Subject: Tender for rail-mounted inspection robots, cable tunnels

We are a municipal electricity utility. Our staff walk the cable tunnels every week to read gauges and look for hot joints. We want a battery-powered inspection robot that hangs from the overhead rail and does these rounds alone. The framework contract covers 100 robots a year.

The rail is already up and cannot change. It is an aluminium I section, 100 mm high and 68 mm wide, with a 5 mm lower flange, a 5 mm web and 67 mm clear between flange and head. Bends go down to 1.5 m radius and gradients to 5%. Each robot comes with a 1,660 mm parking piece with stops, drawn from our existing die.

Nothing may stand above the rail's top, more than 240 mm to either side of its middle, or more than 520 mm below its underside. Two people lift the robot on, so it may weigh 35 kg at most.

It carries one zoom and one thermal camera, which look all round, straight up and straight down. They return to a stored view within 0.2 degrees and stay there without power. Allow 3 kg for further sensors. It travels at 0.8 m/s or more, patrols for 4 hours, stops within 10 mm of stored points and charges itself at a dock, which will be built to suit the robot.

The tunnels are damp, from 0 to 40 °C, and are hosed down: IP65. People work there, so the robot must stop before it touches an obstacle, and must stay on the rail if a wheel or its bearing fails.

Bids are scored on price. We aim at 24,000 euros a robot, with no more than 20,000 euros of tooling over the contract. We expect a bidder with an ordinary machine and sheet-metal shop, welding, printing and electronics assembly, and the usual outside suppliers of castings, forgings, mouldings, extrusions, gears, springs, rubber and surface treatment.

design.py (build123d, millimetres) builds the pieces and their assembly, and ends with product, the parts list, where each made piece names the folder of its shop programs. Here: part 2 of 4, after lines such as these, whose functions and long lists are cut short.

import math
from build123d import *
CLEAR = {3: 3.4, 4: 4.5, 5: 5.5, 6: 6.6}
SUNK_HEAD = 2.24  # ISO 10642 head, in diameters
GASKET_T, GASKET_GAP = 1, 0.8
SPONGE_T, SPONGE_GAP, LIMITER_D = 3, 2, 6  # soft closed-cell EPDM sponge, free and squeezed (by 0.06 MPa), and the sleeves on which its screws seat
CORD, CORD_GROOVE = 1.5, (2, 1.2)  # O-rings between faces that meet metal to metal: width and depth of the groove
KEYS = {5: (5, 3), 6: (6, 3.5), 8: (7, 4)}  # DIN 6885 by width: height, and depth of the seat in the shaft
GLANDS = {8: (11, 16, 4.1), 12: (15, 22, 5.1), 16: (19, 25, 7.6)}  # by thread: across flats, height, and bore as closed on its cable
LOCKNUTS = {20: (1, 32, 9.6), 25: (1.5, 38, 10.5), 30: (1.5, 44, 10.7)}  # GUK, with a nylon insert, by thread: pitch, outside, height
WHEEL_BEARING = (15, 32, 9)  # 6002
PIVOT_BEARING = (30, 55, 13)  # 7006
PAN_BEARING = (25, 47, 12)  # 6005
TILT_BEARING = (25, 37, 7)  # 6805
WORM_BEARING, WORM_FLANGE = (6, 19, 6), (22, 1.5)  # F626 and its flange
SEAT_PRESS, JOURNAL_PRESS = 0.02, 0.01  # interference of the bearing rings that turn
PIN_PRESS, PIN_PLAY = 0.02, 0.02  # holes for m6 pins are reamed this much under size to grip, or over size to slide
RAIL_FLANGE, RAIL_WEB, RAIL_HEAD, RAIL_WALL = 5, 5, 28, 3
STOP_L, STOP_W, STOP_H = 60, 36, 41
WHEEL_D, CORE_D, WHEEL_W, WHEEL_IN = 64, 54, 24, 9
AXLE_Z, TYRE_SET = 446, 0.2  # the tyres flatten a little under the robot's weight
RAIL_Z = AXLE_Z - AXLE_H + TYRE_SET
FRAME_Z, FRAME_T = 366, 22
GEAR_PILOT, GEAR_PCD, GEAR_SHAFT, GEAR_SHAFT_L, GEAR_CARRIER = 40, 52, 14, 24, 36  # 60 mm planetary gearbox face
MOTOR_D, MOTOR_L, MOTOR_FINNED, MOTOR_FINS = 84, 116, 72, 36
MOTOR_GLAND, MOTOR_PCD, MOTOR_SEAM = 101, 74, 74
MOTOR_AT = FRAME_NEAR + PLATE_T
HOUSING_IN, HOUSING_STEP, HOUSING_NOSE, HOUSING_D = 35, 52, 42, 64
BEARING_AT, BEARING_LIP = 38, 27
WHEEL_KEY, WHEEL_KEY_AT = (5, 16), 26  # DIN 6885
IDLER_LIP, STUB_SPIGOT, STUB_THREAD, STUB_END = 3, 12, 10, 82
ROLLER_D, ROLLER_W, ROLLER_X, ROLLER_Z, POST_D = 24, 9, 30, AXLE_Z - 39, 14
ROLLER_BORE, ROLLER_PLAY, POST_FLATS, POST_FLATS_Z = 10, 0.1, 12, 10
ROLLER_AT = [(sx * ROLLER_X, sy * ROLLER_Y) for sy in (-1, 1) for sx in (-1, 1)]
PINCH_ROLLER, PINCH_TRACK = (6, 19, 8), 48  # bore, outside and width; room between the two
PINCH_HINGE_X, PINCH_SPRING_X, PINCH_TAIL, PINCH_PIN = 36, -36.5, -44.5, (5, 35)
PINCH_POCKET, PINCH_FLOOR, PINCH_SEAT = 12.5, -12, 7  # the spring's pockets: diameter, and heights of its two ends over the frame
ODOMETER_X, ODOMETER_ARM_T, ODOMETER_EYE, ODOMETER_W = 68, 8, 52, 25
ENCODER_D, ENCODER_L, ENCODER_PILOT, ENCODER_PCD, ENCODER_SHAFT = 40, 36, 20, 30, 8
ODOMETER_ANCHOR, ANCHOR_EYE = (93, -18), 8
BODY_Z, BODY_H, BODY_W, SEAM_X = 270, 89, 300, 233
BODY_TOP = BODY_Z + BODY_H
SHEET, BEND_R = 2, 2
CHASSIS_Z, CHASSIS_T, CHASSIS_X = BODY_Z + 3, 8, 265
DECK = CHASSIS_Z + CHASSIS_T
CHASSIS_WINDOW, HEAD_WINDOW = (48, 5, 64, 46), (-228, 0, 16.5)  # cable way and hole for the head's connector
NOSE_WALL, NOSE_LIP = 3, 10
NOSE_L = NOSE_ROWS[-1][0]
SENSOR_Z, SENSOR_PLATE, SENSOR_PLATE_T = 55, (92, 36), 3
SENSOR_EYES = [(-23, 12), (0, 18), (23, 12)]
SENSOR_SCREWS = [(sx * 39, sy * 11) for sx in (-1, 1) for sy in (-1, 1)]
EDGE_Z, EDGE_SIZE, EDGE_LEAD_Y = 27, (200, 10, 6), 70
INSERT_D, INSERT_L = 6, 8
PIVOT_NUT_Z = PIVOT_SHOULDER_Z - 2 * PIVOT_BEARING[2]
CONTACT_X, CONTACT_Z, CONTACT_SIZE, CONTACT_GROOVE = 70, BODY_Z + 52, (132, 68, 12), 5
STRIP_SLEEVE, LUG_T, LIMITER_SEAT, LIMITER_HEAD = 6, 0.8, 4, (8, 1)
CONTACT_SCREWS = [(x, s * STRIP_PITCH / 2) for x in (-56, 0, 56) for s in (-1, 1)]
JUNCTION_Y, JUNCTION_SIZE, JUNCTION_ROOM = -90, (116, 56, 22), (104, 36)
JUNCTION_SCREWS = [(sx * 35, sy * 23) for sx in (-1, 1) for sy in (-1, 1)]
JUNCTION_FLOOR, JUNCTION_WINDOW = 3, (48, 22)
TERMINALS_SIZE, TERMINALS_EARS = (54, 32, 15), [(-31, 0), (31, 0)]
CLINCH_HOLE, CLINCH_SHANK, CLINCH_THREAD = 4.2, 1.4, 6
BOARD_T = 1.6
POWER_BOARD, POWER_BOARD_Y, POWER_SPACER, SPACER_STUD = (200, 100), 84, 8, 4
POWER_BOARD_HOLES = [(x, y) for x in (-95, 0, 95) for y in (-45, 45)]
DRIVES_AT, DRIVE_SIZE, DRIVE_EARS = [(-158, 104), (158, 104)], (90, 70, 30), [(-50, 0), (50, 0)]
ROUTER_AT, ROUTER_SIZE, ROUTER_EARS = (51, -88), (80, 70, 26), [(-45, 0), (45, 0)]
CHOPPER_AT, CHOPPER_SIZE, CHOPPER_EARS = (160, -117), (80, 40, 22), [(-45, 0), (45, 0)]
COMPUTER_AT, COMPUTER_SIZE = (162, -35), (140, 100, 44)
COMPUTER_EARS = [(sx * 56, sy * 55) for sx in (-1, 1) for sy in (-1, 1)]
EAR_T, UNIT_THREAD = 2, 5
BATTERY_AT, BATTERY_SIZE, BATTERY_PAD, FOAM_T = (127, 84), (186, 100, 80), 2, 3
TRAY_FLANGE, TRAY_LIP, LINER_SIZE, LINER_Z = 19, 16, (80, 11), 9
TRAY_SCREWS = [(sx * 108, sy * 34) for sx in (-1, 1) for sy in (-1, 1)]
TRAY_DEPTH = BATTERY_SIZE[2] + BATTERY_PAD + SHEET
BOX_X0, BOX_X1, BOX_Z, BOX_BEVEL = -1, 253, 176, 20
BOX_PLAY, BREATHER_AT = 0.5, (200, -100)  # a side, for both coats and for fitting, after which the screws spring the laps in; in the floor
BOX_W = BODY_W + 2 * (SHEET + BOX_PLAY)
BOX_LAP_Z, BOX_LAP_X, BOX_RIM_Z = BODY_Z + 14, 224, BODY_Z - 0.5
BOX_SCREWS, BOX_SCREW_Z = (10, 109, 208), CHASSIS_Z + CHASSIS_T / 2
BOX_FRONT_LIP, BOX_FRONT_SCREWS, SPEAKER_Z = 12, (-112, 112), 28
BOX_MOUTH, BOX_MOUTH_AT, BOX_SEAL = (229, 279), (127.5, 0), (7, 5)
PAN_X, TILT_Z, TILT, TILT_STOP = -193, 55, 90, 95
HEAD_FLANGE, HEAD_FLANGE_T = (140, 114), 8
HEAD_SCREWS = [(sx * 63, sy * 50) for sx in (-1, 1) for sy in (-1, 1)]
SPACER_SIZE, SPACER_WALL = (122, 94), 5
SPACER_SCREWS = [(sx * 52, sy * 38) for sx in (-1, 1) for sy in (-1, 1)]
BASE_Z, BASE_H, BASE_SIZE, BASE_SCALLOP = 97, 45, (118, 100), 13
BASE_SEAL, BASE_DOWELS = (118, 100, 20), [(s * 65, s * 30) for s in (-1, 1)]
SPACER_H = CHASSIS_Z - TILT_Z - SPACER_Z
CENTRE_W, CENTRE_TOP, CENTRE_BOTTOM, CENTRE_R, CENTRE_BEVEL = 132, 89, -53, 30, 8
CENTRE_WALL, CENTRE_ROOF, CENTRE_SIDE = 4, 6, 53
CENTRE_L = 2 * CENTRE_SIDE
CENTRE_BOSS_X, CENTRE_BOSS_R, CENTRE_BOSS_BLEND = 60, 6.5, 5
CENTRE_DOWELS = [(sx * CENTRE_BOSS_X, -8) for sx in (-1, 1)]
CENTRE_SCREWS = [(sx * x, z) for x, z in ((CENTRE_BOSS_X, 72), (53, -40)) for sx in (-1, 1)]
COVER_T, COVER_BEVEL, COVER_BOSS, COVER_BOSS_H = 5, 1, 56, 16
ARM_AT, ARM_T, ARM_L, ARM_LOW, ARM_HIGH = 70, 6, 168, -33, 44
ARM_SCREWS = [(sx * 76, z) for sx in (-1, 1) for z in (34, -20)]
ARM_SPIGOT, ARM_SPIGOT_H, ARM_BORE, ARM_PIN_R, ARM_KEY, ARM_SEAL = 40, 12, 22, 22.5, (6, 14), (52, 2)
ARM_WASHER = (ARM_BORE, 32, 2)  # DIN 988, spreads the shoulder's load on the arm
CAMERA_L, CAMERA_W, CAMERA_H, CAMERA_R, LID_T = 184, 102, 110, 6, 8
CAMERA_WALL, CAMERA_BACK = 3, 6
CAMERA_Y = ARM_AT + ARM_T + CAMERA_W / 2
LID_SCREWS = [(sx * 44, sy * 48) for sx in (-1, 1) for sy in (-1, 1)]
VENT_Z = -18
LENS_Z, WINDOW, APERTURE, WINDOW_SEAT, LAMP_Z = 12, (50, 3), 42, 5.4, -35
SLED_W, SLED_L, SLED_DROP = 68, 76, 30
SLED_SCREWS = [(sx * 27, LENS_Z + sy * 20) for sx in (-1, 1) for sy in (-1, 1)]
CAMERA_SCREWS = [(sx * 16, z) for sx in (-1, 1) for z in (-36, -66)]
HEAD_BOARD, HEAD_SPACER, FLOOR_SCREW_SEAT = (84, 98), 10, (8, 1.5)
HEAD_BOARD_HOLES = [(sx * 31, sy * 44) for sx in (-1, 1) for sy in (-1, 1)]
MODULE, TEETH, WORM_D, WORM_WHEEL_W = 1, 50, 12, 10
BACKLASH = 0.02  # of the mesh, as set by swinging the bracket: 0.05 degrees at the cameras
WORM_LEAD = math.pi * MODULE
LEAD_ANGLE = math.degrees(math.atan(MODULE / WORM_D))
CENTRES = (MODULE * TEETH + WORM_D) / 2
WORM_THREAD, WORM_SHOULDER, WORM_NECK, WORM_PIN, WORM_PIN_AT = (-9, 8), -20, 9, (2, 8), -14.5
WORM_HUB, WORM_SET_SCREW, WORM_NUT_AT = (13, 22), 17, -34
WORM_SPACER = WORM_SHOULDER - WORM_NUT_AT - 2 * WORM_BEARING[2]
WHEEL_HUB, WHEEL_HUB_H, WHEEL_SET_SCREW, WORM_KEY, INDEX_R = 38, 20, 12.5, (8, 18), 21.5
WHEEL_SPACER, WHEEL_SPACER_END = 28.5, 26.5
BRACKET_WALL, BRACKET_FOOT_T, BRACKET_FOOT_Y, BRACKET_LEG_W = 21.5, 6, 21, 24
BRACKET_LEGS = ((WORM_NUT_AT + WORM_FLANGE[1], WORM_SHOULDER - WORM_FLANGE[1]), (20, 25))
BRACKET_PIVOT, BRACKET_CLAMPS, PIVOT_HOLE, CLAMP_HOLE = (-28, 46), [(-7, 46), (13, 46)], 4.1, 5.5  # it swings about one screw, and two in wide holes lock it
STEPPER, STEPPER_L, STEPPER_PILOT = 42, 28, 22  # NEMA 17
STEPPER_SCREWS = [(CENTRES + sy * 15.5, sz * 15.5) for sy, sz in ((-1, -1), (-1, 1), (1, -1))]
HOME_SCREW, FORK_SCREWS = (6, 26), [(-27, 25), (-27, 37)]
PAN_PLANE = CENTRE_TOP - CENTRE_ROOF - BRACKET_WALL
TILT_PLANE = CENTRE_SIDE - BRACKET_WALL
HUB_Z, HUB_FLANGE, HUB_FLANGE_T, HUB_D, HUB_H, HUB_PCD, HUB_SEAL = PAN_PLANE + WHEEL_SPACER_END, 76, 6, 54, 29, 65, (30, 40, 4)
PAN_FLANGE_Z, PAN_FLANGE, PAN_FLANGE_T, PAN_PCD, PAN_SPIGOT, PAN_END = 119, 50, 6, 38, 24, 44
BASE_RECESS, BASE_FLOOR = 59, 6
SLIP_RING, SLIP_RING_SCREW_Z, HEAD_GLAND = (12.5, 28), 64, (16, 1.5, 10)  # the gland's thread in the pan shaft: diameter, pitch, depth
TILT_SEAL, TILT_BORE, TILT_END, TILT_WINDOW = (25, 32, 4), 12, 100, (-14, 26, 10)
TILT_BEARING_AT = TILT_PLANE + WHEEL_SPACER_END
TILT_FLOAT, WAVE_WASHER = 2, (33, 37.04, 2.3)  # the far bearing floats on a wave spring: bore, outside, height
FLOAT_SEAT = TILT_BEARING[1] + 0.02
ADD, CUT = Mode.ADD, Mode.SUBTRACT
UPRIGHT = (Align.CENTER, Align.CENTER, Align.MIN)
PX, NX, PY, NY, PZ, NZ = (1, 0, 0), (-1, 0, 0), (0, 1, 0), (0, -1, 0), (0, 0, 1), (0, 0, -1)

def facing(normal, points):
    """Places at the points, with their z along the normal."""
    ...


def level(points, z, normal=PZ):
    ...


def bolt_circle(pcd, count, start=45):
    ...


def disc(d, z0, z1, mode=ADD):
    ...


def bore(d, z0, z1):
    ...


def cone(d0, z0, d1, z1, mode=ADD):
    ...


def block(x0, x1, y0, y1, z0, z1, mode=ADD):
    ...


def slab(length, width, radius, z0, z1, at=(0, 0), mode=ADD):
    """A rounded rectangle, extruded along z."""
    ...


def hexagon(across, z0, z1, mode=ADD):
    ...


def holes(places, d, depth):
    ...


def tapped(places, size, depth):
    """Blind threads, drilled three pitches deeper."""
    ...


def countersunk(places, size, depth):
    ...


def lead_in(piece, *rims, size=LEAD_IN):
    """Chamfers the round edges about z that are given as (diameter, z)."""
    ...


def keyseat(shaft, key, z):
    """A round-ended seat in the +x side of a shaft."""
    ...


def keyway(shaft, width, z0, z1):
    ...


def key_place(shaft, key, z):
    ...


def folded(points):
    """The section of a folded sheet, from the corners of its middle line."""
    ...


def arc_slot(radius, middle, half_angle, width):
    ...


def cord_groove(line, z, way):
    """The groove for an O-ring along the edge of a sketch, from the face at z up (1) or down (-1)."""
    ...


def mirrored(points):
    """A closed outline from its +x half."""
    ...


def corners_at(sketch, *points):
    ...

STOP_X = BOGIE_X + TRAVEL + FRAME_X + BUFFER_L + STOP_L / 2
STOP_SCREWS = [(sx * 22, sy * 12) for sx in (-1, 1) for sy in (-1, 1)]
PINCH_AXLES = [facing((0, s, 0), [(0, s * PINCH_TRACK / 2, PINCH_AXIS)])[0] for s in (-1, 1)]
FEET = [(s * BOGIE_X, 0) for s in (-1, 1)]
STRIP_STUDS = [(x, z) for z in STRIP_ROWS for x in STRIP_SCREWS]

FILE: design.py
def make_junction_gasket():
    """Of the hatch's sponge, which the thin lid and the shell can squeeze all round; its holes hold the spacers that set its squeeze."""
    with BuildPart() as gasket:
        slab(*JUNCTION_SIZE[:2], 4, 0, SPONGE_T)
        slab(*JUNCTION_ROOM, 6, 0, SPONGE_T, mode=CUT)
        holes(level(JUNCTION_SCREWS, SPONGE_T), LIMITER_D, SPONGE_T)
    return gasket.part


def make_power_board():
    with BuildPart() as board:
        slab(*POWER_BOARD, 3, 0, BOARD_T)
        holes(level(POWER_BOARD_HOLES, BOARD_T), 3.2, BOARD_T)
    return board.part


# ---------------------------------------------------------------- equipment box

def box_corners(inset, top):
    """The +y half of the box's section, at an inset from its outside."""
    half, slide = BOX_W / 2, inset * math.tan(math.radians(22.5))
    return [(half - BOX_BEVEL - slide, inset), (half - inset, BOX_BEVEL + slide), (half - inset, top)]


def box_section(inset, top):
    corners = box_corners(inset, top)
    with BuildSketch() as section:
        Polygon(*mirrored(corners), align=None)
        fillet(corners_at(section, *corners[:2]), max(BEND_R + SHEET - inset, 1))
    return section.sketch


def make_box_cover():
    length, wall = BOX_X1 - BOX_X0, BOX_W / 2
    side = box_corners(SHEET / 2, BOX_LAP_Z - BOX_Z)
    with BuildPart() as cover:
        extrude(Plane.YZ * folded([(-y, z) for y, z in reversed(side)] + side), length)
        block(BOX_LAP_X - BOX_X0, length, -wall, wall, BOX_RIM_Z - BOX_Z, BOX_LAP_Z - BOX_Z, CUT)
        for s in (-1, 1):
            holes(facing((0, s, 0), [(x - BOX_X0, s * wall, BOX_SCREW_Z - BOX_Z) for x in BOX_SCREWS]), CLEAR[4], SHEET)
        holes(level([(length - BOX_FRONT_LIP / 2, y) for y in BOX_FRONT_SCREWS], SHEET), CLEAR[4], SHEET)
        holes(level([(BREATHER_AT[0] - BOX_X0, BREATHER_AT[1])], SHEET), 16.5, SHEET)
    return cover.part


def make_box_wall():
    """Closes the box's rear end."""
    with BuildPart() as wall:
        extrude(Plane.YZ * box_section(SHEET, BOX_RIM_Z - SHEET - BOX_Z), SHEET)
    return wall.part


def make_box_rim():
    """Welded into the box's mouth; it carries the seal."""
    with BuildPart() as rim:
        block(BOX_X0, BOX_X1, SHEET - BOX_W / 2, BOX_W / 2 - SHEET, 0, SHEET)
        slab(*BOX_MOUTH, 3, 0, SHEET, BOX_MOUTH_AT, CUT)
    return rim.part


def make_box_front():
    """A recessed panel with a pull hood and a speaker horn. x = 0 is the end of the cover."""
    rim, panel = BOX_RIM_Z - BOX_Z, -3

    def frame(x, width, z0, z1):
        with BuildSketch(Plane.YZ.offset(x)) as section:
            with Locations((0, (z0 + z1) / 2)):
                Rectangle(width, z1 - z0)
        return section.sketch

    with BuildPart() as front:
        extrude(Plane.YZ * box_section(SHEET + 0.2, rim - SHEET - 0.2), -BOX_FRONT_LIP)
        extrude(Plane.YZ * box_section(0, rim), 3)
        extrude(Plane.YZ.offset(panel - 3) * box_section(SHEET + 4, rim - SHEET - 4), -BOX_FRONT_LIP, mode=CUT)
        loft([frame(panel, 240, 38, 82), frame(3, 250, 34, 86)], mode=CUT)
        loft([frame(panel, 144, 56, 80), frame(25, 110, 54, 72)])
        loft([frame(panel, 136, 50, 77), frame(22, 106, 50, 69)], mode=CUT)
        loft([frame(panel, 190, SHEET + 0.2, 50), frame(10, 186, SHEET + 0.2, 46), frame(31, 174, 28, 34)], ruled=True)
        loft([frame(panel, 182, 6, 46), frame(9, 178, 6, 42), frame(26, 168, 27, 32)], ruled=True, mode=CUT)
        holes(facing(PX, [(panel, 0, SPEAKER_Z)]), 32, 3)
        for y in (-48, -16, 16, 48):
            block(12, 28, y - 11, y + 11, 13, 17, CUT)
        block(0, 3, -134, -98, 19, 31, CUT)
        holes(facing(PX, [(panel, -84, 52)]), 6, 1.5)
        with Locations(*level([(-BOX_FRONT_LIP / 2, y) for y in BOX_FRONT_SCREWS], SHEET + 0.2)):
            block(-BOX_FRONT_LIP / 2, 2, -7, 7, 0, 12)
            bore(INSERT_D + 0.2, 0, INSERT_L + 1.5)
    return front.part


def make_box_seal():
    (length, width), (wide, thick) = BOX_MOUTH, BOX_SEAL
    with BuildPart() as seal:
        slab(length + 2 + 2 * wide, width + 2 * wide, 3 + wide, 0, thick, BOX_MOUTH_AT)
        slab(length + 2, width, 3, 0, thick, BOX_MOUTH_AT, CUT)
    return seal.part


def make_battery_tray():
    """Hangs from the chassis at z = 0."""
    half, width, floor = (BATTERY_SIZE[0] + SHEET) / 2 + BATTERY_PAD, BATTERY_SIZE[1], SHEET / 2 - TRAY_DEPTH
    side = [(half, floor), (half, -SHEET / 2), (half + TRAY_FLANGE, -SHEET / 2)]
    lip = (width + SHEET) / 2 + BATTERY_PAD
    with BuildPart() as tray:
        extrude(Plane.XZ * folded([(-x, z) for x, z in reversed(side)] + side), width / 2 - 3, both=True)
        extrude(Plane.YZ * folded([(-lip, floor + TRAY_LIP), (-lip, floor), (lip, floor), (lip, floor + TRAY_LIP)]), 50, both=True)
        holes(level(TRAY_SCREWS, 0), CLEAR[4], SHEET)
    return tray.part


def make_battery_pad():
    with BuildPart() as pad:
        slab(BATTERY_SIZE[0] - 20, BATTERY_SIZE[1] - 30, 5, 0, FOAM_T)
    return pad.part


def make_battery_liner():
    """Keeps the pack's sleeve off the tray's four walls."""
    with BuildPart() as liner:
        slab(*LINER_SIZE, 1, 0, FOAM_T)
    return liner.part


# ---------------------------------------------------------------- head

def make_head_spacer():
    length, width = SPACER_SIZE
    with BuildPart() as spacer:
        slab(*HEAD_FLANGE, 6, 0, HEAD_FLANGE_T)
        slab(length, width, 8, 0, SPACER_H)
        with BuildSketch() as room:
            Rectangle(length - 2 * SPACER_WALL, width - 2 * SPACER_WALL)
            chamfer(room.vertices(), 18)
            fillet(room.vertices(), 11)
        extrude(amount=SPACER_H, mode=CUT)
        tapped(level(SPACER_SCREWS, SPACER_H), 6, 14)
        holes(level(HEAD_SCREWS, HEAD_FLANGE_T), 5, HEAD_FLANGE_T)
        holes(level(BASE_DOWELS, HEAD_FLANGE_T), 4 + PIN_PLAY, HEAD_FLANGE_T)
    return spacer.part


BASE_ROOM = (108, 90, 28)


def base_seal_line():
    with BuildSketch() as line:
        RectangleRounded(*BASE_SEAL)
    return line.sketch


def make_head_base():
    """Its four screws are driven with the head turned a little aside."""
    seat = PAN_FLANGE_Z + PAN_FLANGE_T - BASE_Z
    with BuildPart() as base:
        with BuildSketch() as outline:
            Rectangle(*BASE_SIZE)
            with Locations(*HEAD_SCREWS):
                Circle(BASE_SCALLOP, mode=CUT)
            fillet(outline.vertices(), 3)
        extrude(amount=BASE_H - HEAD_FLANGE_T)
        chamfer(base.faces().sort_by(Axis.Z)[0].edges(), 1.5)
        slab(*HEAD_FLANGE, 6, BASE_H - HEAD_FLANGE_T, BASE_H)
        slab(*BASE_ROOM, 6, BASE_H, mode=CUT)
        disc(BASE_RECESS + 8, 6, seat + BASE_FLOOR)
        bore(BASE_RECESS, 0, seat)
        bore(PAN_SPIGOT, seat, BASE_H)
        lead_in(base, (PAN_SPIGOT, seat))
        holes(level(bolt_circle(PAN_PCD, 4), seat + BASE_FLOOR), CLEAR[4], BASE_FLOOR)
        holes(level(HEAD_SCREWS, BASE_H), CLEAR[5], HEAD_FLANGE_T)
        holes(level(BASE_DOWELS, BASE_H), 4 - PIN_PRESS, HEAD_FLANGE_T)
        cord_groove(base_seal_line(), BASE_H, -1)
    return base.part


def centre_outline(wall=0, roof=0):
    half, top, low = CENTRE_W / 2 - wall, CENTRE_TOP - roof, CENTRE_BOTTOM + wall
    with BuildSketch() as outline:
        Polygon(*mirrored([(half, low), (half, top)]), align=None)
        fillet(corners_at(outline, (half, low)), CENTRE_R - wall)
        chamfer(corners_at(outline, (half, top)), CENTRE_BEVEL - wall)
    return outline.sketch


def inside_bosses(wall, roof, roof_blend):
    """The outline at a depth in the wall, led inboard of the bosses for four screws and two dowels. The upper two reach the roof."""
    outline, bosses, spare = centre_outline(wall, roof), CENTRE_SCREWS + CENTRE_DOWELS, CENTRE_WALL - wall
    radius = CENTRE_BOSS_R - spare
    with BuildSketch() as line:
        add(outline)
        with Locations(*bosses):
            Circle(radius, mode=CUT)
        with Locations(*CENTRE_SCREWS[:2]):
            Rectangle(2 * radius, CENTRE_TOP, align=(Align.CENTER, Align.MIN), mode=CUT)
        on_bosses = [v for v in line.vertices() if any(math.hypot(v.X - x, v.Y - z) < radius + 0.01 for x, z in bosses)]
        fillet([v for v in on_bosses if outline.wire().distance_to(v) < 0.01], CENTRE_BOSS_BLEND + spare)
        fillet(line.vertices().group_by(Axis.Y)[-1], roof_blend)
    return line.sketch


def centre_section():
    """The extrusion of the centre housing."""
    with BuildSketch() as section:
        add(centre_outline())
        add(inside_bosses(CENTRE_WALL, CENTRE_ROOF, 1), mode=CUT)
    return section.sketch


def cover_seal_line():
    """Runs in the middle of the housing's wall, and leaves the screws and dowels outside the sealed room."""
    return inside_bosses(CENTRE_WALL / 2, CENTRE_WALL / 2, 5)


def bracket_holes(z, wall):
    holes(level([BRACKET_PIVOT], z), PIVOT_HOLE, wall)
    holes(level(BRACKET_CLAMPS, z), CLAMP_HOLE, wall)


def make_centre_housing():
    roof = CENTRE_TOP - CENTRE_ROOF
    with BuildPart() as housing:
        extrude(Plane.XZ * centre_section(), CENTRE_L / 2, both=True)
        bore(HUB_FLANGE, HUB_Z, CENTRE_TOP)
        bore(HUB_SEAL[1], roof, HUB_Z)
        holes(level(bolt_circle(HUB_PCD, 4, 0), HUB_Z), 4, HUB_Z - roof)
        bracket_holes(CENTRE_TOP, CENTRE_ROOF)
        holes(level(HEAD_BOARD_HOLES, CENTRE_BOTTOM, NZ), CLEAR[3], CENTRE_WALL)
        holes(level(HEAD_BOARD_HOLES, CENTRE_BOTTOM, NZ), *FLOOR_SCREW_SEAT)
        for side in (-1, 1):
            tapped(facing((0, side, 0), [(x, side * CENTRE_L / 2, z) for x, z in CENTRE_SCREWS]), 4, 12)
            holes(facing((0, side, 0), [(x, side * CENTRE_L / 2, z) for x, z in CENTRE_DOWELS]), 4 + PIN_PLAY, 8)
    return housing.part


def side_cover(drive):
    """Lies on the housing metal to metal, on two dowels."""
    seat, depth = TILT_BEARING[1] if drive else FLOAT_SEAT, TILT_BEARING_AT + TILT_BEARING[2] - CENTRE_SIDE
    with BuildPart() as cover:
        extrude(centre_outline(), COVER_T)
        chamfer(cover.faces().sort_by(Axis.Z)[-1].edges(), COVER_BEVEL)
        disc(COVER_BOSS, 0, COVER_BOSS_H)
        bore(seat, 0, depth)
        bore(TILT_SEAL[1], depth, COVER_BOSS_H)
        lead_in(cover, (seat, 0), (TILT_SEAL[1], COVER_BOSS_H))
        extrude(Plane.XY.offset(COVER_BOSS_H) * arc_slot(ARM_PIN_R, 90, TILT_STOP, 4.4), -3.5, mode=CUT)
        cord_groove(cover_seal_line(), 0, 1)
        countersunk(level(CENTRE_SCREWS, COVER_T), 4, COVER_T)
        holes(level(CENTRE_DOWELS, COVER_T), 4 - PIN_PRESS, COVER_T)
        if drive:
            bracket_holes(COVER_T, COVER_T)
    return cover.part


def make_drive_cover():
    return side_cover(drive=True)


def make_side_cover():
    return side_cover(drive=False)


def make_pan_hub():
    seat, width = PAN_BEARING[1] - SEAT_PRESS, PAN_BEARING[2]
    with BuildPart() as hub:
        disc(HUB_FLANGE - 0.04, 0, HUB_FLANGE_T)
        disc(HUB_D, HUB_FLANGE_T, HUB_H)
        bore(seat, 0, 2 * width)
        bore(HUB_SEAL[1], 2 * width, HUB_H)
        lead_in(hub, (seat, 0), (HUB_SEAL[1], HUB_H), (HUB_D, HUB_H), (HUB_FLANGE - 0.04, HUB_FLANGE_T))
        countersunk(level(bolt_circle(HUB_PCD, 4, 0), HUB_FLANGE_T), 4, HUB_FLANGE_T)
    return hub.part


PAN_KEY_Z = PAN_PLANE + 11


def make_pan_shaft():
    """Fixed to the base; z = 0 is its lower end."""
    (d, _, width), (gland, pitch, depth) = PAN_BEARING, HEAD_GLAND
    nut, shoulder = PAN_PLANE - WORM_WHEEL_W / 2 - PAN_END, HUB_Z + 2 * width - PAN_END
    flange = PAN_FLANGE_Z - PAN_END
    top = flange + PAN_FLANGE_T
    with BuildPart() as shaft:
        disc(d, 0, nut - 1)  # M25 x 1.5
        disc(d - 2.3, nut - 1, nut + 2)
        disc(d, nut + 2, shoulder)
        disc(HUB_SEAL[0], shoulder, flange)
        disc(PAN_FLANGE, flange, top)
        disc(PAN_SPIGOT - 0.03, top, top + 4)
        bore(SLIP_RING[0] + 0.1, 0, top + 4)
        bore(gland, top + 4 - depth, top + 4)  # M16 x 1.5
        bore(gland - pitch, top + 4 - depth - 3 * pitch, top + 4)
        lead_in(shaft, (HUB_SEAL[0], shoulder), (PAN_SPIGOT - 0.03, top + 4))
        lead_in(shaft, (d, 0), size=1)
        keyseat(d, WORM_KEY, PAN_KEY_Z - PAN_END)
        holes(level(bolt_circle(PAN_PCD, 4), top), 4, PAN_FLANGE_T)
        holes(facing(NX, [(-d / 2, 0, SLIP_RING_SCREW_Z - PAN_END)]), 4, d / 2)
    return shaft.part


TILT_KEY_Z, ARM_KEY_Z = TILT_PLANE + 11, ARM_AT + ARM_WASHER[2] + ARM_KEY[1] / 2 + 0.5


def make_tilt_shaft():
    """z points to the near side, x up. The camera leads enter by the window underneath."""
    d, nut = TILT_BEARING[0] + JOURNAL_PRESS, ARM_AT + ARM_T + ARM_SPIGOT_H
    at, length, width = TILT_WINDOW
    with BuildPart() as shaft:
        disc(WHEEL_SPACER, TILT_FLOAT - TILT_BEARING_AT, TILT_PLANE - WORM_WHEEL_W / 2)
        disc(d, -ARM_AT, ARM_AT)
        disc(ARM_BORE - 0.02, 0.5 - nut, nut - 0.5)
        disc(18.4, -nut - 1.5, nut + 1.5)
        disc(20, nut + 1.5, TILT_END)  # M20 x 1
        disc(20, -TILT_END, -nut - 1.5)
        bore(TILT_BORE, -TILT_END, TILT_END)
        lead_in(shaft, *[(rim, s * z) for s in (-1, 1) for rim, z in ((d, ARM_AT), (20, TILT_END), (TILT_BORE, TILT_END))])
        keyseat(TILT_BEARING[0], WORM_KEY, TILT_KEY_Z)
        for s in (-1, 1):
            keyseat(ARM_BORE, ARM_KEY, s * ARM_KEY_Z)
        with BuildSketch(Plane.YZ):
            with Locations((0, at)):
                SlotOverall(length, width, rotation=90)
        extrude(amount=-d, mode=CUT)
    return shaft.part


def make_worm_bracket():
    """Two flanged bearings seat on both faces of one leg, and take the worm's thrust."""
    (b0, b1), (m0, m1) = BRACKET_LEGS
    low, foot, far = -STEPPER / 2, BRACKET_WALL - BRACKET_FOOT_T, CENTRES + STEPPER / 2
    with BuildPart() as bracket:
        block(b0, m1, BRACKET_FOOT_Y, far, foot, BRACKET_WALL)
        block(b0, b1, CENTRES - BRACKET_LEG_W / 2, CENTRES + BRACKET_LEG_W / 2, low, BRACKET_WALL)
        block(m0, m1, CENTRES - STEPPER / 2, far, low, BRACKET_WALL)
        block(m0, m1, 0, 18.5, -7, 7, CUT)
        holes(facing(PX, [(m1, CENTRES, 0)]), STEPPER_PILOT, m1 - m0)
        holes(facing(PX, [(m1, y, z) for y, z in STEPPER_SCREWS]), CLEAR[3], m1 - m0)
        holes(facing(PX, [(b1, CENTRES, 0)]), WORM_BEARING[1], b1 - b0)
        holes(level([BRACKET_PIVOT, *BRACKET_CLAMPS], BRACKET_WALL), 4, BRACKET_FOOT_T)
        holes(level([HOME_SCREW], BRACKET_WALL), 3, BRACKET_FOOT_T)
        tapped(level(FORK_SCREWS, low, NZ), 3, 6)
    return bracket.part


def make_worm_shaft():
    """Carries the worm; its socket takes the stepper's shaft. z = 0 lies opposite the wheel's middle."""
    d, shoulder, (hub0, hub1), end = WORM_BEARING[0], WORM_THREAD[1], WORM_HUB, WORM_NUT_AT - 8
    with BuildPart() as shaft:
        disc(d, end, WORM_NUT_AT - 0.5)  # M6
        disc(4.5, WORM_NUT_AT - 0.5, WORM_NUT_AT + 1.5)
        disc(d - 0.01, WORM_NUT_AT + 1.5, shoulder)
        disc(WORM_NECK, shoulder, hub0)
        disc(13, hub0, hub1)
        bore(5, 10, hub1)
        lead_in(shaft, (13, hub1), (d, end))
        holes(facing(PY, [(0, 6.5, WORM_SET_SCREW)]), 3, 6.5)
        holes(facing(PY, [(0, d / 2, WORM_PIN_AT)]), WORM_PIN[0], d)
    return shaft.part

def make_worm_spacer():
    """Takes the worm nut's 2 N m past the balls. It is ground to the gap between its own two inner rings under 30 N, which is then their preload."""
    with BuildPart() as spacer:
        disc(WORM_NECK, 0, WORM_SPACER)
        bore(WORM_BEARING[0] + 0.1, 0, WORM_SPACER)
    return spacer.part


def make_wheel_spacer():
    """Lies between a worm wheel and its bearing."""
    with BuildPart() as spacer:
        disc(WHEEL_SPACER, WHEEL_HUB_H, WHEEL_SPACER_END)
        bore(TILT_BEARING[0] + 0.1, WHEEL_HUB_H, WHEEL_SPACER_END)
    return spacer.part


def make_slip_ring_fork():
    """Turns the slip ring's rotor with the housing."""
    x = FORK_SCREWS[0][0]
    with BuildPart() as fork:
        with BuildSketch() as outline:
            Polygon((x - 5, -4), (8, -4), (8, 10), (x + 5, 10), (x + 5, 42), (x - 5, 42), align=None)
            fillet(outline.vertices(), 2)
            with Locations((0, -2)):
                Rectangle(5.3, 11, mode=CUT)
        extrude(amount=SHEET)
        holes(level(FORK_SCREWS, SHEET), CLEAR[3], SHEET)
    return fork.part


def make_tilt_arm():
    top = ARM_T + ARM_SPIGOT_H
    with BuildPart() as arm:
        slab(ARM_L, ARM_HIGH - ARM_LOW, 6, 0, ARM_T, (0, (ARM_HIGH + ARM_LOW) / 2))
        bore(ARM_SEAL[0] + 5.6, ARM_T - 1.5, ARM_T)
        disc(ARM_SEAL[0], ARM_T - 1.5, ARM_T)
        disc(ARM_SPIGOT - 0.1, ARM_T, top)
        bore(ARM_BORE, 0, top)
        bore(ARM_WASHER[1] + 0.4, 0, ARM_WASHER[2])
        lead_in(arm, (ARM_BORE, ARM_WASHER[2]), (ARM_SPIGOT - 0.1, top))
        with Locations(Rot(0, 0, 90)):
            keyway(ARM_BORE, ARM_KEY[0], 0, top)
        for s in (-1, 1):
            slab(44, 5.4, 2.6, 0, 2, (s * 58, -4), CUT)
            slab(32, 5.4, 2.6, 0, 2, (s * 52, -20), CUT)
        holes(level(ARM_SCREWS, ARM_T), CLEAR[4], ARM_T)
        holes(level([(0, ARM_PIN_R)], 0, NZ), 4 - PIN_PRESS, ARM_T)
    return arm.part


def camera_section():
    """The extrusion of a camera housing; the thick wall, at +x, lies on the arm."""
    with BuildSketch() as section:
        RectangleRounded(CAMERA_W, CAMERA_H, CAMERA_R)
        with BuildSketch(mode=CUT) as room:
            with Locations(((CAMERA_WALL - CAMERA_BACK) / 2, 0)):
                Rectangle(CAMERA_W - CAMERA_WALL - CAMERA_BACK, CAMERA_H - 2 * CAMERA_WALL)
            with Locations(*[(x + math.copysign(6, x), y + math.copysign(6, y)) for x, y in LID_SCREWS]):
                RectangleRounded(20, 20, 3.5, mode=CUT)
    return section.sketch


def make_camera_tube():
    with BuildPart() as tube:
        extrude(camera_section(), CAMERA_L / 2, both=True)
        holes(facing(PX, [(CAMERA_W / 2, 0, 0)]), ARM_SPIGOT, CAMERA_BACK)
        holes(facing(PX, [(CAMERA_W / 2, y, z) for z, y in ARM_SCREWS]), 4, CAMERA_BACK)
        holes(facing(NX, [(-CAMERA_W / 2, VENT_Z, 0)]), 12, CAMERA_WALL)  # M12 x 1
        tapped(level(LID_SCREWS, CAMERA_L / 2) + level(LID_SCREWS, -CAMERA_L / 2, NZ), 3, 10)
    return tube.part


def lid(lens):
    with BuildPart() as cover:
        slab(CAMERA_W, CAMERA_H, CAMERA_R, 0, LID_T)
        chamfer(cover.faces().sort_by(Axis.Z)[-1].edges(), 1.5)
        holes(level(LID_SCREWS, LID_T), CLEAR[3], LID_T)
        holes(level(LID_SCREWS, LID_T), 6.5, 3.5)
        if lens:
            holes(level([(0, LENS_Z)], LID_T), APERTURE, LID_T)
            holes(level([(0, LENS_Z)], 0, NZ), WINDOW[0] + 0.2, WINDOW_SEAT)
            holes(level([(0, LAMP_Z)], LID_T), 16, LID_T)  # M16 x 1.5
            tapped(level(SLED_SCREWS, 0, NZ), 3, 5)
        else:
            slab(CAMERA_W - 24, CAMERA_H - 24, 10, 0, LID_T - 3, mode=CUT)
    return cover.part


def make_lens_cover():
    return lid(lens=True)


def make_end_cover():
    return lid(lens=False)


def make_lid_gasket():
    with BuildPart() as gasket:
        extrude(camera_section(), GASKET_T)
        holes(level(LID_SCREWS, GASKET_T), CLEAR[3], GASKET_T)
    return gasket.part


def sled_places(drop):
    return facing(NY, [(x, LENS_Z - SLED_DROP - drop, z) for x, z in CAMERA_SCREWS])


def make_camera_sled():
    """Carries the camera, and presses the window into its O-rings."""
    floor = LENS_Z - SLED_DROP - SHEET / 2
    with BuildPart() as sled:
        extrude(Plane.YZ * folded([(LENS_Z + 29, -SHEET / 2), (floor, -SHEET / 2), (floor, -SLED_L)]), SLED_W / 2, both=True)
        holes(level([(0, LENS_Z)], 0), APERTURE, SHEET)
        holes(level(SLED_SCREWS, 0), CLEAR[3], SHEET)
        holes(sled_places(SHEET), CLEAR[3], SHEET)
    return sled.part


def make_head_board():
    with BuildPart() as board:
        slab(*HEAD_BOARD, 3, 0, BOARD_T)
        holes(level(HEAD_BOARD_HOLES, BOARD_T), 3.2, BOARD_T)
    return board.part


# ---------------------------------------------------------------- bought parts

def make_screw(kind, size, length):
    """ISO 4762 cap, ISO 7380 button, ISO 10642 countersunk or ISO 4026 set screw."""
    small_key = {3: 2, 4: 2.5, 5: 3, 6: 4}[size]
    with BuildPart() as screw:
        disc(size, 0.1 * size - length, 0)
        cone(0.8 * size, -length, size, 0.1 * size - length)
        if kind == "ISO4762":
            head = {3: 5.5, 4: 7, 5: 8.5, 6: 10}[size]
            disc(head, 0, 0.9 * size)
            cone(head, 0.9 * size, 0.9 * head, size)
            hexagon(max(size - 1, 2.5), 0.45 * size, size, CUT)
        elif kind == "ISO7380":
            head, high = {3: 5.7, 4: 7.6, 5: 9.5, 6: 10.5}[size], 0.55 * size
            with BuildSketch(Plane.XZ):
                with BuildLine():
                    Polyline((0.7 * small_key, high), (0, high), (0, 0), (head / 2, 0), (head / 2, 0.15 * high))
                    RadiusArc((head / 2, 0.15 * high), (0.7 * small_key, high), -0.6 * head)
                make_face()
            revolve(axis=Axis.Z)
            hexagon(small_key, 0.4 * high, high, CUT)
        elif kind == "ISO10642":
            cone(size, size * (1 - SUNK_HEAD) / 2, size * SUNK_HEAD, 0)
            hexagon(small_key, -0.44 * size, 0, CUT)
        else:
            hexagon(size / 2, -size / 2, 0, CUT)
    return screw.part


def make_nut(size, across, high, collar=0):
    """The collar holds a nylon insert."""
    with BuildPart() as nut:
        hexagon(across, 0, high)
        if collar:
            cone(0.94 * across, high, 0.8 * across, high + collar)
        bore(size, 0, high + collar)
    return nut.part


def make_locknut(size):
    """Slotted; its narrow face is at z = 0, and the collar holds the nylon insert."""
    _, d, high = LOCKNUTS[size]
    with BuildPart() as nut:
        cone(d - 7, 0, d, 2)
        disc(d, 2, high - 3)
        cone(d - 4.5, high - 3, d - 6.5, high)
        bore(size, 0, high)
        with PolarLocations(d / 2, 4):
            block(-2, 2, -2.5, 2.5, 0, high, CUT)
    return nut.part


def make_ring(d, outside, width):
    with BuildPart() as ring:
        disc(outside, 0, width)
        bore(d, 0, width)
    return ring.part


def make_limiter():
    """Carries a screw's clamp past the acetal to the shell; z = 0 lies under its head."""
    with BuildPart() as limiter:
        disc(LIMITER_D, -LIMITER_SEAT - SPONGE_GAP, 0)
        disc(LIMITER_HEAD[0], 0, LIMITER_HEAD[1])
        bore(CLEAR[3], -LIMITER_SEAT - SPONGE_GAP, LIMITER_HEAD[1])
    return limiter.part


def make_inner_ring(bearing):
    d, outside, width = bearing
    with BuildPart() as ring:
        disc(d + 0.32 * (outside - d), 0, width)
        bore(d, 0, width)
        lead_in(ring, (d, 0), (d, width), size=0.3)
    return ring.part


def make_outer_ring(bearing, flange=None):
    """With its balls and seals, which lie a little below the faces."""
    d, outside, width = bearing
    with BuildPart() as ring:
        disc(outside, 0, width)
        if flange:
            disc(flange[0], 0, flange[1])
        bore(d + 0.32 * (outside - d) + 0.2, 0, width)
        for z in (0, width - 0.3):
            bore(outside - 0.32 * (outside - d), z, z + 0.3)
        lead_in(ring, (outside, 0), (outside, width), size=0.3)
    return ring.part


def make_circlip(d, outside, thick):
    with BuildPart() as clip:
        disc(outside, 0, thick)
        bore(d, 0, thick)
        block(-0.08 * d, 0.08 * d, 0, outside, 0, thick, CUT)
    return clip.part


def make_lip_seal(d, outside, width):
    with BuildPart() as seal:
        disc(outside, 0, width)
        bore(d, 0, width)
        bore(d + 2, 0, width - 1.5)
    return seal.part


def make_wave_washer(d, outside, high, thick=0.4, waves=3):
    def rim(radius):
        angles = [2 * math.pi * k / (8 * waves) for k in range(8 * waves)]
        return Edge.make_spline([Vector(radius * math.cos(a), radius * math.sin(a), (high - thick) * (1 + math.cos(waves * a)) / 2) for a in angles], periodic=True)

    with BuildPart() as washer:
        add(Solid.extrude(Face.make_surface_from_curves(rim(d / 2), rim(outside / 2)), (0, 0, thick)))
    return washer.part


def make_clinch_nut():
    """Closed at its far end; z = 0 lies on the sheet."""
    with BuildPart() as nut:
        disc(6.35, 0, 8.5)
        disc(CLINCH_HOLE + 0.02, -CLINCH_SHANK, 0)
        bore(3, -CLINCH_SHANK, CLINCH_THREAD - CLINCH_SHANK)
    return nut.part


def make_o_ring(d, cord):
    with BuildPart() as ring:
        Torus((d + cord) / 2, cord / 2)
    return ring.part


def make_laid_o_ring(line):
    """As it lies in its groove, along the edge of a sketch."""
    path = line.wire()
    with BuildPart() as ring:
        with BuildSketch(Plane(path @ 0, z_dir=path % 0)):
            Circle(CORD / 2)
        sweep(path=path)
    return ring.part


def make_shoulder_screw(d, length):
    """ISO 7379, with an M5 thread; z = 0 is the shoulder."""
    with BuildPart() as screw:
        disc(5, -9.5, 0)
        disc(d, 0, length)
        disc(10, length, length + 4.5)
        hexagon(3, length + 2, length + 4.5, CUT)
    return screw.part


def make_dowel(d, length):
    with BuildPart() as pin:
        disc(d, 0, length)
        lead_in(pin, (d, 0), (d, length), size=d / 10)
    return pin.part


def make_key(width, length):
    with BuildPart() as key:
        with BuildSketch():
            SlotOverall(length, width)
        extrude(amount=KEYS[width][0])
    return key.part


def make_gland(thread):
    across, high, cable = GLANDS[thread]
    with BuildPart() as gland:
        disc(thread, -8, 5.5)
        hexagon(across, 0, 3.5)
        hexagon(across - 0.5, 5.5, 0.75 * high)
        cone(across - 0.5, 0.75 * high, thread, high)
        bore(cable, -8, high)
    return gland.part


def make_stem_unit(rows, stem, stem_length):
    """A round unit on a threaded stem; rows are (diameter, height) from the panel outward."""
    with BuildPart() as unit:
        with BuildSketch(Plane.XZ):
            Polygon((0, 0), *[(d / 2, z) for d, z in rows], (0, rows[-1][1]), align=None)
        revolve(axis=Axis.Z)
        disc(stem, -stem_length, 0)
    return unit.part


def make_reader():
    with BuildPart() as reader:
        disc(68, 8, 45)
        fillet(reader.edges().group_by(Axis.Z)[0], 15)
        fillet(reader.edges().group_by(Axis.Z)[-1], 6)
        disc(46, 0, 10)
        disc(16, -14, 0)
    return reader.part


def make_spring_anchor():
    """The spring's hook goes through the eye."""
    with BuildPart() as anchor:
        disc(4, -5, ANCHOR_EYE + 2)
        hexagon(6, 0, 3)
        holes(facing(PX, [(2, 0, ANCHOR_EYE)]), 1.6, 4)
    return anchor.part


def make_spacer(length, stud):
    with BuildPart() as spacer:
        hexagon(5.5, 0, length)
        bore(3, 2 if stud else 0, length)
        if stud:
            disc(3, -stud, 0)
    return spacer.part


def make_gearmotor():
    """z = 0 is the mounting face; the brake and the encoder lie under the rear cover."""
    with BuildPart() as motor:
        disc(MOTOR_D, 0, MOTOR_L)
        lead_in(motor, (MOTOR_D, MOTOR_L), size=1.5)
        bore(MOTOR_D, MOTOR_SEAM, MOTOR_SEAM + 1)
        disc(MOTOR_D - 2, MOTOR_SEAM, MOTOR_SEAM + 1)
        with PolarLocations(MOTOR_D / 2, MOTOR_FINS):
            block(-2.5, 1, -1.6, 1.6, 6, MOTOR_FINNED, CUT)
        disc(GEAR_PILOT - 0.02, -3, 0)
        bore(GEAR_SHAFT + 0.1, -3, 10)
        bore(GEAR_CARRIER + 0.2, 9.95, 18.05)
        holes(level(bolt_circle(GEAR_PCD, 4), 0, NZ), 5, 12)
        holes(level(bolt_circle(MOTOR_PCD, 3, 60), MOTOR_L), 3, 9)
        with Locations(*facing(PX, [(MOTOR_D / 2, 0, MOTOR_GLAND)])):
            disc(24, -4, 0.5)
            bore(16, -9, 0.5)
    return motor.part


def make_gearmotor_shaft():
    with BuildPart() as shaft:
        disc(GEAR_SHAFT, -GEAR_SHAFT_L, 10)
        disc(GEAR_CARRIER, 10, 18)
        with Locations(key_place(GEAR_SHAFT, WHEEL_KEY, -14)):
            add(make_key(*WHEEL_KEY))
    return shaft.part


def make_encoder():
    with BuildPart() as encoder:
        disc(ENCODER_D, 0, ENCODER_L)
        lead_in(encoder, (ENCODER_D, ENCODER_L), size=2)
        disc(ENCODER_PILOT - 0.02, -4, 0)
        bore(ENCODER_SHAFT + 0.1, -4, 10)
        holes(level(bolt_circle(ENCODER_PCD, 3, 90), 0, NZ), 3, 6)
        with Locations((0, 5)):
            disc(9, ENCODER_L, ENCODER_L + 4)
    return encoder.part


def make_rod(d, z0, z1):
    with BuildPart() as rod:
        disc(d, z0, z1)
    return rod.part


def make_measuring_wheel():
    with BuildPart() as wheel:
        disc(WHEEL_D, 0, ODOMETER_W)
        lead_in(wheel, (WHEEL_D, 0), (WHEEL_D, ODOMETER_W), size=1)
        bore(52, 8, ODOMETER_W)
        disc(18, 8, ODOMETER_W + 6)
        bore(ENCODER_SHAFT, 0, ODOMETER_W + 6)
    return wheel.part


def make_guide_roller():
    """Crowned, with its bearing's outer ring."""
    with BuildPart() as tread:
        cone(ROLLER_D - 1.2, 0.3, ROLLER_D, 3)
        disc(ROLLER_D, 3, ROLLER_W - 3)
        cone(ROLLER_D, ROLLER_W - 3, ROLLER_D - 1.2, ROLLER_W - 0.3)
        bore(ROLLER_BORE + 3.2, 0, ROLLER_W)
    return tread.part


def make_pinch_roller():
    """With its bearing's outer ring."""
    axle, d, width = PINCH_ROLLER
    with BuildPart() as tread:
        disc(d, 0.3, width - 0.3)
        bore(axle + 3.2, 0, width)
        lead_in(tread, (d, 0.3), (d, width - 0.3))
    return tread.part


SOCKET_H, SOCKET_Y, DRIVE_SOCKETS, COMPUTER_SOCKETS, TERMINAL_SOCKETS = 4, -20, (-27, 0, 27), (10, 27, 41), (-15, 0, 15)
ROUTER_SOCKETS = [(x, SOCKET_Y) for x in (-27, -9, 9, 27)] + [(x, -SOCKET_Y) for x in (-20, 20)]


def sockets(places, width):
    with Locations(*places):
        block(-width / 2, width / 2, -5, 5, 0, SOCKET_H)


def cased_unit(size, ears, screw, plugs, width):
    """A box on a base plate with screw ears."""
    length, wide, high = size
    with BuildPart() as unit:
        slab(length, wide, 3, 0, high)
        slab(max(length, 2 * ears[-1][0] + 10), max(wide, 2 * ears[-1][1] + 10), 3, 0, EAR_T)
        holes(level(ears, EAR_T), CLEAR[screw], EAR_T)
        sockets(plugs, width)
    return unit.part


def make_drive():
    return cased_unit(DRIVE_SIZE, DRIVE_EARS, 3, level([(x, SOCKET_Y) for x in DRIVE_SOCKETS], DRIVE_SIZE[2]), 22)


def make_terminals():
    """Spring terminals on top, and sockets for the inner leads underneath."""
    return cased_unit(TERMINALS_SIZE, TERMINALS_EARS, 3, level([(x, 0) for x in TERMINAL_SOCKETS], 0, NZ), 12)


def make_router():
    return cased_unit(ROUTER_SIZE, ROUTER_EARS, 3, level(ROUTER_SOCKETS, ROUTER_SIZE[2]), 14)


CHOPPER_SOCKET = (-25, 0)


def make_chopper():
    return cased_unit(CHOPPER_SIZE, CHOPPER_EARS, 3, level([CHOPPER_SOCKET], CHOPPER_SIZE[2]), 12)


def make_computer():
    return cased_unit(COMPUTER_SIZE, COMPUTER_EARS, 4, facing(NX, [(-COMPUTER_SIZE[0] / 2, -y, COMPUTER_SIZE[2] / 2) for y in COMPUTER_SOCKETS]), 12)


BATTERY_SOCKET = (-82, 40)


def make_battery():
    length, width, high = BATTERY_SIZE
    with BuildPart() as battery:
        Box(length, width, high, align=UPRIGHT)
        fillet(battery.edges(), 3)
        sockets(facing(NY, [(BATTERY_SOCKET[0], -width / 2, BATTERY_SOCKET[1])]), 16)
    return battery.part


def make_obstacle_sensor():
    with BuildPart() as sensor:
        slab(88, 30, 3, -22, 0)
        for x, d in SENSOR_EYES:
            with Locations((x, 0)):
                disc(d, 0, NOSE_WALL + SENSOR_PLATE_T)
                bore(d - 3, NOSE_WALL + SENSOR_PLATE_T - 1, NOSE_WALL + SENSOR_PLATE_T)
        holes(level(SENSOR_SCREWS, 0), 3, 8)
        sockets(level([(-25, 0), (25, 0)], -22, NZ), 12)
    return sensor.part


def make_safety_edge():
    length, width, high = EDGE_SIZE
    with BuildPart() as edge:
        Box(length, width, high, align=UPRIGHT)
        fillet(edge.faces().sort_by(Axis.Z)[-1].edges(), 4)
    return edge.part


def make_switch():
    with BuildPart() as switch:
        block(-6.5, 6.5, -4.5, 4.5, -NOSE_WALL - 12, -NOSE_WALL)
        disc(6, -NOSE_WALL, 6)
        cone(3, 6, 4, 14)
    return switch.part


def make_stepper():
    with BuildPart() as motor:
        Box(STEPPER, STEPPER, STEPPER_L, align=UPRIGHT)
        chamfer(motor.edges().filter_by(Axis.Z), 4)
        disc(STEPPER_PILOT - 0.03, -2, 0)
        bore(5.1, -2, 10)
        holes(level([(y - CENTRES, z) for y, z in STEPPER_SCREWS], 0, NZ), 3, 4.5)
        sockets(facing(NY, [(0, -STEPPER / 2, STEPPER_L - 6)]), 14)
    return motor.part


def make_stepper_shaft():
    with BuildPart() as shaft:
        disc(5, -14, 10)
        block(-3, 3, -3, -2, -14, -2, CUT)
    return shaft.part


def make_worm():
    """Single start, right hand, with a pinned hub; z = 0 lies opposite the wheel's middle."""
    (start, end), root, rise, slope = WORM_THREAD, WORM_D / 2 - 1.25 * MODULE, 2.5 * MODULE, math.tan(math.radians(20))
    tip = (WORM_LEAD / 2 - rise * slope) / 2
    with BuildSketch(Plane.XZ) as groove:
        Polygon((root, -tip), (root + rise, -tip - rise * slope), (root + rise, tip + rise * slope), (root, tip), align=None)
    turn = sweep(groove.sketch, Edge.make_helix(WORM_LEAD, WORM_LEAD, WORM_D / 2), is_frenet=True)
    with BuildPart() as worm:
        disc(WORM_D + 2 * MODULE, start, end)
        for k in range(math.floor(start / WORM_LEAD) - 1, math.ceil(end / WORM_LEAD) + 1):
            add(Pos(0, 0, k * WORM_LEAD) * turn, mode=CUT)
        disc(WORM_NECK, WORM_SHOULDER, start)
        bore(WORM_BEARING[0], WORM_SHOULDER, end)
        holes(facing(PY, [(0, WORM_NECK / 2, WORM_PIN_AT)]), WORM_PIN[0], WORM_NECK)
    return worm.part


def wheel_teeth():
    """Involute teeth, the first on +x, as high as they stand beside the throat."""
    pitch, pressure = MODULE * TEETH / 2, math.radians(20)
    radii = (pitch - 1.25 * MODULE, pitch, pitch + 1.5 * MODULE)

    def point(r, tooth, side):
        at = math.acos(pitch * math.cos(pressure) / r)
        half = (WORM_LEAD / 2 - BACKLASH) / (2 * pitch) + math.tan(pressure) - pressure - math.tan(at) + at
        angle = 2 * math.pi * tooth / TEETH + side * half
        return r * math.cos(angle), r * math.sin(angle)

    with BuildSketch() as teeth:
        with BuildLine():
            for k in range(TEETH):
                ThreePointArc(*[point(r, k, -1) for r in radii])
                Line(point(radii[2], k, -1), point(radii[2], k, 1))
                ThreePointArc(*[point(r, k, 1) for r in reversed(radii)])
                Line(point(radii[0], k, 1), point(radii[0], k + 1, -1))
        make_face()
    return teeth.face()


WHEEL_SCREW_AT = facing(NX, [(-WHEEL_HUB / 2, 0, WHEEL_SET_SCREW)])


def make_worm_wheel():
    # Hobbed to wrap the worm, so that the flanks bear along a line; the throat is drawn, the hollow of the flanks is not
    half, d = WORM_WHEEL_W / 2, TILT_BEARING[0]
    twist = math.degrees(WORM_WHEEL_W * math.tan(math.radians(LEAD_ANGLE)) / (MODULE * TEETH / 2))
    rim = Solid.extrude_linear_with_rotation(Pos(0, 0, -half) * Rot(0, 0, -twist / 2) * wheel_teeth(), (0, 0, 0), (0, 0, WORM_WHEEL_W), twist)
    with BuildPart() as wheel:
        add(rim)
        Torus(CENTRES, WORM_D / 2 - MODULE, rotation=(0, 0, 180 / TEETH), mode=CUT)
        disc(WHEEL_HUB, half, WHEEL_HUB_H)
        bore(d, -half, WHEEL_HUB_H)
        lead_in(wheel, (d, -half), (d, WHEEL_HUB_H))
        keyway(d, WORM_KEY[0], -half, WHEEL_HUB_H)
        holes(WHEEL_SCREW_AT, 5, WHEEL_HUB / 2)
        holes(level([(INDEX_R, 0)], half), 2.5, 3)  # home mark
    return wheel.part


def make_home_sensor():
    """Looks at the worm wheel's face; in the coordinates of the worm drive."""
    foot = BRACKET_WALL - BRACKET_FOOT_T
    with BuildPart() as sensor:
        block(-6, 10, INDEX_R - 1.5, 29.5, foot - 3, foot)
        block(-6, 3, INDEX_R - 1.5, INDEX_R + 2.5, WORM_WHEEL_W / 2 + 2, foot)
        holes(level([HOME_SCREW], foot), CLEAR[3], 3)
    return sensor.part


def make_slip_ring():
    d, length = SLIP_RING
    with BuildPart() as ring:
        disc(d, 0, length)
        disc(20, -2, 0)
        bore(6.1, -2, 10)
    return ring.part


def make_slip_ring_rotor():
    with BuildPart() as rotor:
        disc(6, -10, 10)
        for s in (-1, 1):
            block(3.25 * s - 0.75, 3.25 * s + 0.75, -4, 4, -10, -3, CUT)
    return rotor.part


CAMERA_BACK_Z = -76


def make_camera(lens, body_from):
    """Stands on the sled, in the coordinates of the lens cover."""
    with BuildPart() as camera:
        block(-25, 25, LENS_Z - SLED_DROP, LENS_Z + 26, CAMERA_BACK_Z, body_from)
        with Locations((0, LENS_Z)):
            disc(lens, body_from, -5)
            bore(lens - 6, -8, -5)
        holes(sled_places(0), 3, 5)
        sockets(level([(x, y) for x, y in ((0, 0), (-16, -7), (16, -7))], CAMERA_BACK_Z, NZ), 10)
    return camera.part


# ---------------------------------------------------------------- places

BOGIES = [Pos(x, y, 0) for x, y in FEET]
REAR = BOGIES[0]
FRAME, ON_DECK, UNDER_DECK, ON_SHELL = Pos(0, 0, FRAME_Z), Pos(0, 0, DECK), Pos(0, 0, CHASSIS_Z), Pos(0, 0, BODY_TOP)
FLIP, HALF_TURN, TO_NEAR = Rot(180, 0, 0), Rot(0, 0, 180), Rot(90, 0, 0)
SIDES = [TO_NEAR, HALF_TURN * TO_NEAR]
NOSES = [Pos(SEAM_X, 0, BODY_Z), HALF_TURN * Pos(SEAM_X, 0, BODY_Z)]
CONTACTS = Pos(CONTACT_X, -BODY_W / 2 - SPONGE_GAP, CONTACT_Z) * TO_NEAR
JUNCTION = Pos(0, JUNCTION_Y, BODY_TOP + SPONGE_GAP)
JUNCTION_LID = JUNCTION * Pos(0, 0, JUNCTION_SIZE[2] + SPONGE_GAP)
ON_FRAMES = [bogie * Pos(0, 0, FRAME_Z + FRAME_T) for bogie in BOGIES]
BOX_FRONT = Pos(BOX_X1, 0, BOX_Z)
POWER_BOARD_AT = Pos(0, POWER_BOARD_Y, DECK + POWER_SPACER)
BATTERY_Z = CHASSIS_Z - TRAY_DEPTH + SHEET
HEAD = Pos(PAN_X, 0, TILT_Z)
WORM_DRIVES = [HEAD * Pos(0, 0, PAN_PLANE), HEAD * TO_NEAR * Pos(0, 0, TILT_PLANE)]
WORM_AT = Plane((0, CENTRES, 0), x_dir=NY, z_dir=PX).location
STEPPER_AT = facing(PX, [(BRACKET_LEGS[1][1], CENTRES, 0)])[0]
KEY_UP = Rot(0, 0, 90)
PAN_SHAFT, TILT_SHAFT = HEAD * KEY_UP * Pos(0, 0, PAN_END), HEAD * TO_NEAR * KEY_UP
ARMS = [HEAD * side * Pos(0, 0, ARM_AT) for side in SIDES]
TUBES = [HEAD * turn * facing(PX, [(0, -CAMERA_Y, 0)])[0] for turn in (Pos(), HALF_TURN)]
LID_X = CAMERA_L / 2 + GASKET_GAP
LENS_COVERS = [HEAD * Plane((-LID_X, s * CAMERA_Y, 0), x_dir=NY, z_dir=NX).location for s in (-1, 1)]
END_COVERS = [HEAD * facing(PX, [(LID_X, s * CAMERA_Y, 0)])[0] for s in (-1, 1)]
STOPS = [turn * Pos(STOP_X, 0, RAIL_Z - STOP_H) for turn in (HALF_TURN, Pos())]
ROUTER = Pos(*ROUTER_AT, CHASSIS_Z) * FLIP * Rot(0, 0, 90)
CHOPPER = Pos(*CHOPPER_AT, CHASSIS_Z) * FLIP
MOTORS = [Pos(), HALF_TURN]


def each(outer, *inner):
    """Every inner place within every outer one."""
    return [a * b for a in outer for b in inner]


def near(station):
    return Pos(0, 0, AXLE_Z) * SIDES[0] * Pos(0, 0, station)


def far(station):
    return Pos(0, 0, AXLE_Z) * SIDES[1] * Pos(0, 0, station)


def up(z):
    return Pos(0, 0, z)


def at(places, piece):
    return [place * piece for place in places]


if __name__ == "__main__":
    CAP, BUTTON, SUNK, SET = "ISO4762", "ISO7380", "ISO10642", "ISO4026"
    # All are set with medium thread locker, which also seals the threads that are tapped through an outer wall.
    SCREWS = {
        "Stop screw": (CAP, 6, 55), "Pivot screw": (SUNK, 4, 16), "Roller screw": (BUTTON, 6, 40), "Plate screw": (CAP, 5, 25),
        "Pinch block screw": (CAP, 4, 16), "Pinch roller screw": (BUTTON, 6, 20),
        "Cheek screw": (CAP, 5, 25), "Skid screw": (BUTTON, 4, 12), "Catch screw": (BUTTON, 4, 12), "Gearbox screw": (CAP, 5, 45), "Wheel screw": (BUTTON, 6, 16),
        "Motor cover screw": (BUTTON, 3, 8), "Encoder screw": (SUNK, 3, 12), "Foot screw": (SUNK, 5, 20), "Cap screw": (SUNK, 4, 16),
        "Nose screw": (SUNK, 4, 16), "Sensor screw": (BUTTON, 3, 12), "Block screw": (BUTTON, 3, 12), "Strip screw": (CAP, 4, 14),
        "Junction screw": (BUTTON, 3, 10), "Junction lid screw": (BUTTON, 3, 10), "Terminal screw": (BUTTON, 3, 5),
        "Unit screw": (CAP, 3, 6), "Computer screw": (CAP, 4, 8), "Tray screw": (CAP, 4, 8),
        "Board screw": (BUTTON, 3, 6), "Box screw": (BUTTON, 4, 12), "Box front screw": (BUTTON, 4, 10), "Spacer screw": (CAP, 6, 20),
        "Head screw": (CAP, 5, 16), "Base screw": (CAP, 4, 12), "Hub screw": (SUNK, 4, 10), "Bracket screw": (BUTTON, 4, 12), "Clamp screw": (BUTTON, 4, 12),
        "Stepper screw": (CAP, 3, 8), "Worm set screw": (SET, 3, 4), "Wheel set screw": (SET, 5, 6), "Home screw": (BUTTON, 3, 8),
        "Fork screw": (BUTTON, 3, 6), "Slip ring screw": (SET, 4, 6), "Floor screw": (BUTTON, 3, 8), "Head board screw": (BUTTON, 3, 6),
        "Cover screw": (SUNK, 4, 16), "Arm screw": (CAP, 4, 12), "Lid screw": (CAP, 3, 12), "Sled screw": (BUTTON, 3, 6),
        "Camera screw": (BUTTON, 3, 6), "Hatch screw": (BUTTON, 3, 10), "Earth screw": (BUTTON, 4, 6)}
    screw = {name: make_screw(*size) for name, size in SCREWS.items()}
    wheel_w, pivot_w, pan_w = WHEEL_BEARING[2], PIVOT_BEARING[2], PAN_BEARING[2]
    wheel_bearings = each(BOGIES, near(BEARING_AT), near(BEARING_AT + wheel_w), far(WHEEL_IN + IDLER_LIP), far(WHEEL_IN + IDLER_LIP + wheel_w))
    pivot_bearings = each(BOGIES, up(PIVOT_NUT_Z + pivot_w), up(PIVOT_NUT_Z))
    pan_bearings = each([HEAD], up(HUB_Z + pan_w), up(HUB_Z))
    tilt_bearings = [HEAD * side * up(TILT_BEARING_AT - k * TILT_FLOAT) for k, side in enumerate(SIDES)]
    worm_bearings = each(WORM_DRIVES, WORM_AT * up(WORM_SHOULDER) * FLIP, WORM_AT * up(WORM_NUT_AT))
    bracket_walls = [drive * up(BRACKET_WALL + wall) for drive, wall in zip(WORM_DRIVES, (CENTRE_ROOF, COVER_T))]
    floor_seats = each([HEAD], *level(HEAD_BOARD_HOLES, CENTRE_BOTTOM + FLOOR_SCREW_SEAT[1], NZ))
    limiters = each([CONTACTS], *level(CONTACT_SCREWS, LIMITER_SEAT))
    head_gland = HEAD * up(PAN_FLANGE_Z + PAN_FLANGE_T + 4)
    stop_nuts = each(STOPS, *level(STOP_SCREWS, STOP_H + RAIL_FLANGE))
    pinch_rollers = each(ON_FRAMES, *PINCH_AXLES)
    pinch_springs = each(ON_FRAMES, Pos(PINCH_SPRING_X, 0, PINCH_FLOOR))
    studs = each([CONTACTS], *level(STRIP_STUDS, 0, NZ))
    head_socket_at = level([HEAD_WINDOW[:2]], CHASSIS_Z, NZ)[0]
    breather = level([BREATHER_AT], BOX_Z, NZ)[0]
    terminals, junction_seats = JUNCTION * up(JUNCTION_FLOOR), each([JUNCTION, JUNCTION_LID], up(-SPONGE_GAP))
    motors = [bogie * near(MOTOR_AT) * turn for bogie, turn in zip(BOGIES, MOTORS)]

    rollers = each(BOGIES, *level(ROLLER_AT, ROLLER_Z))
    encoder = REAR * near(HOUSING_STEP) * Pos(ODOMETER_X, 0)
    sensors = each(NOSES, *facing(PX, [(NOSE_L, 0, SENSOR_Z)]))
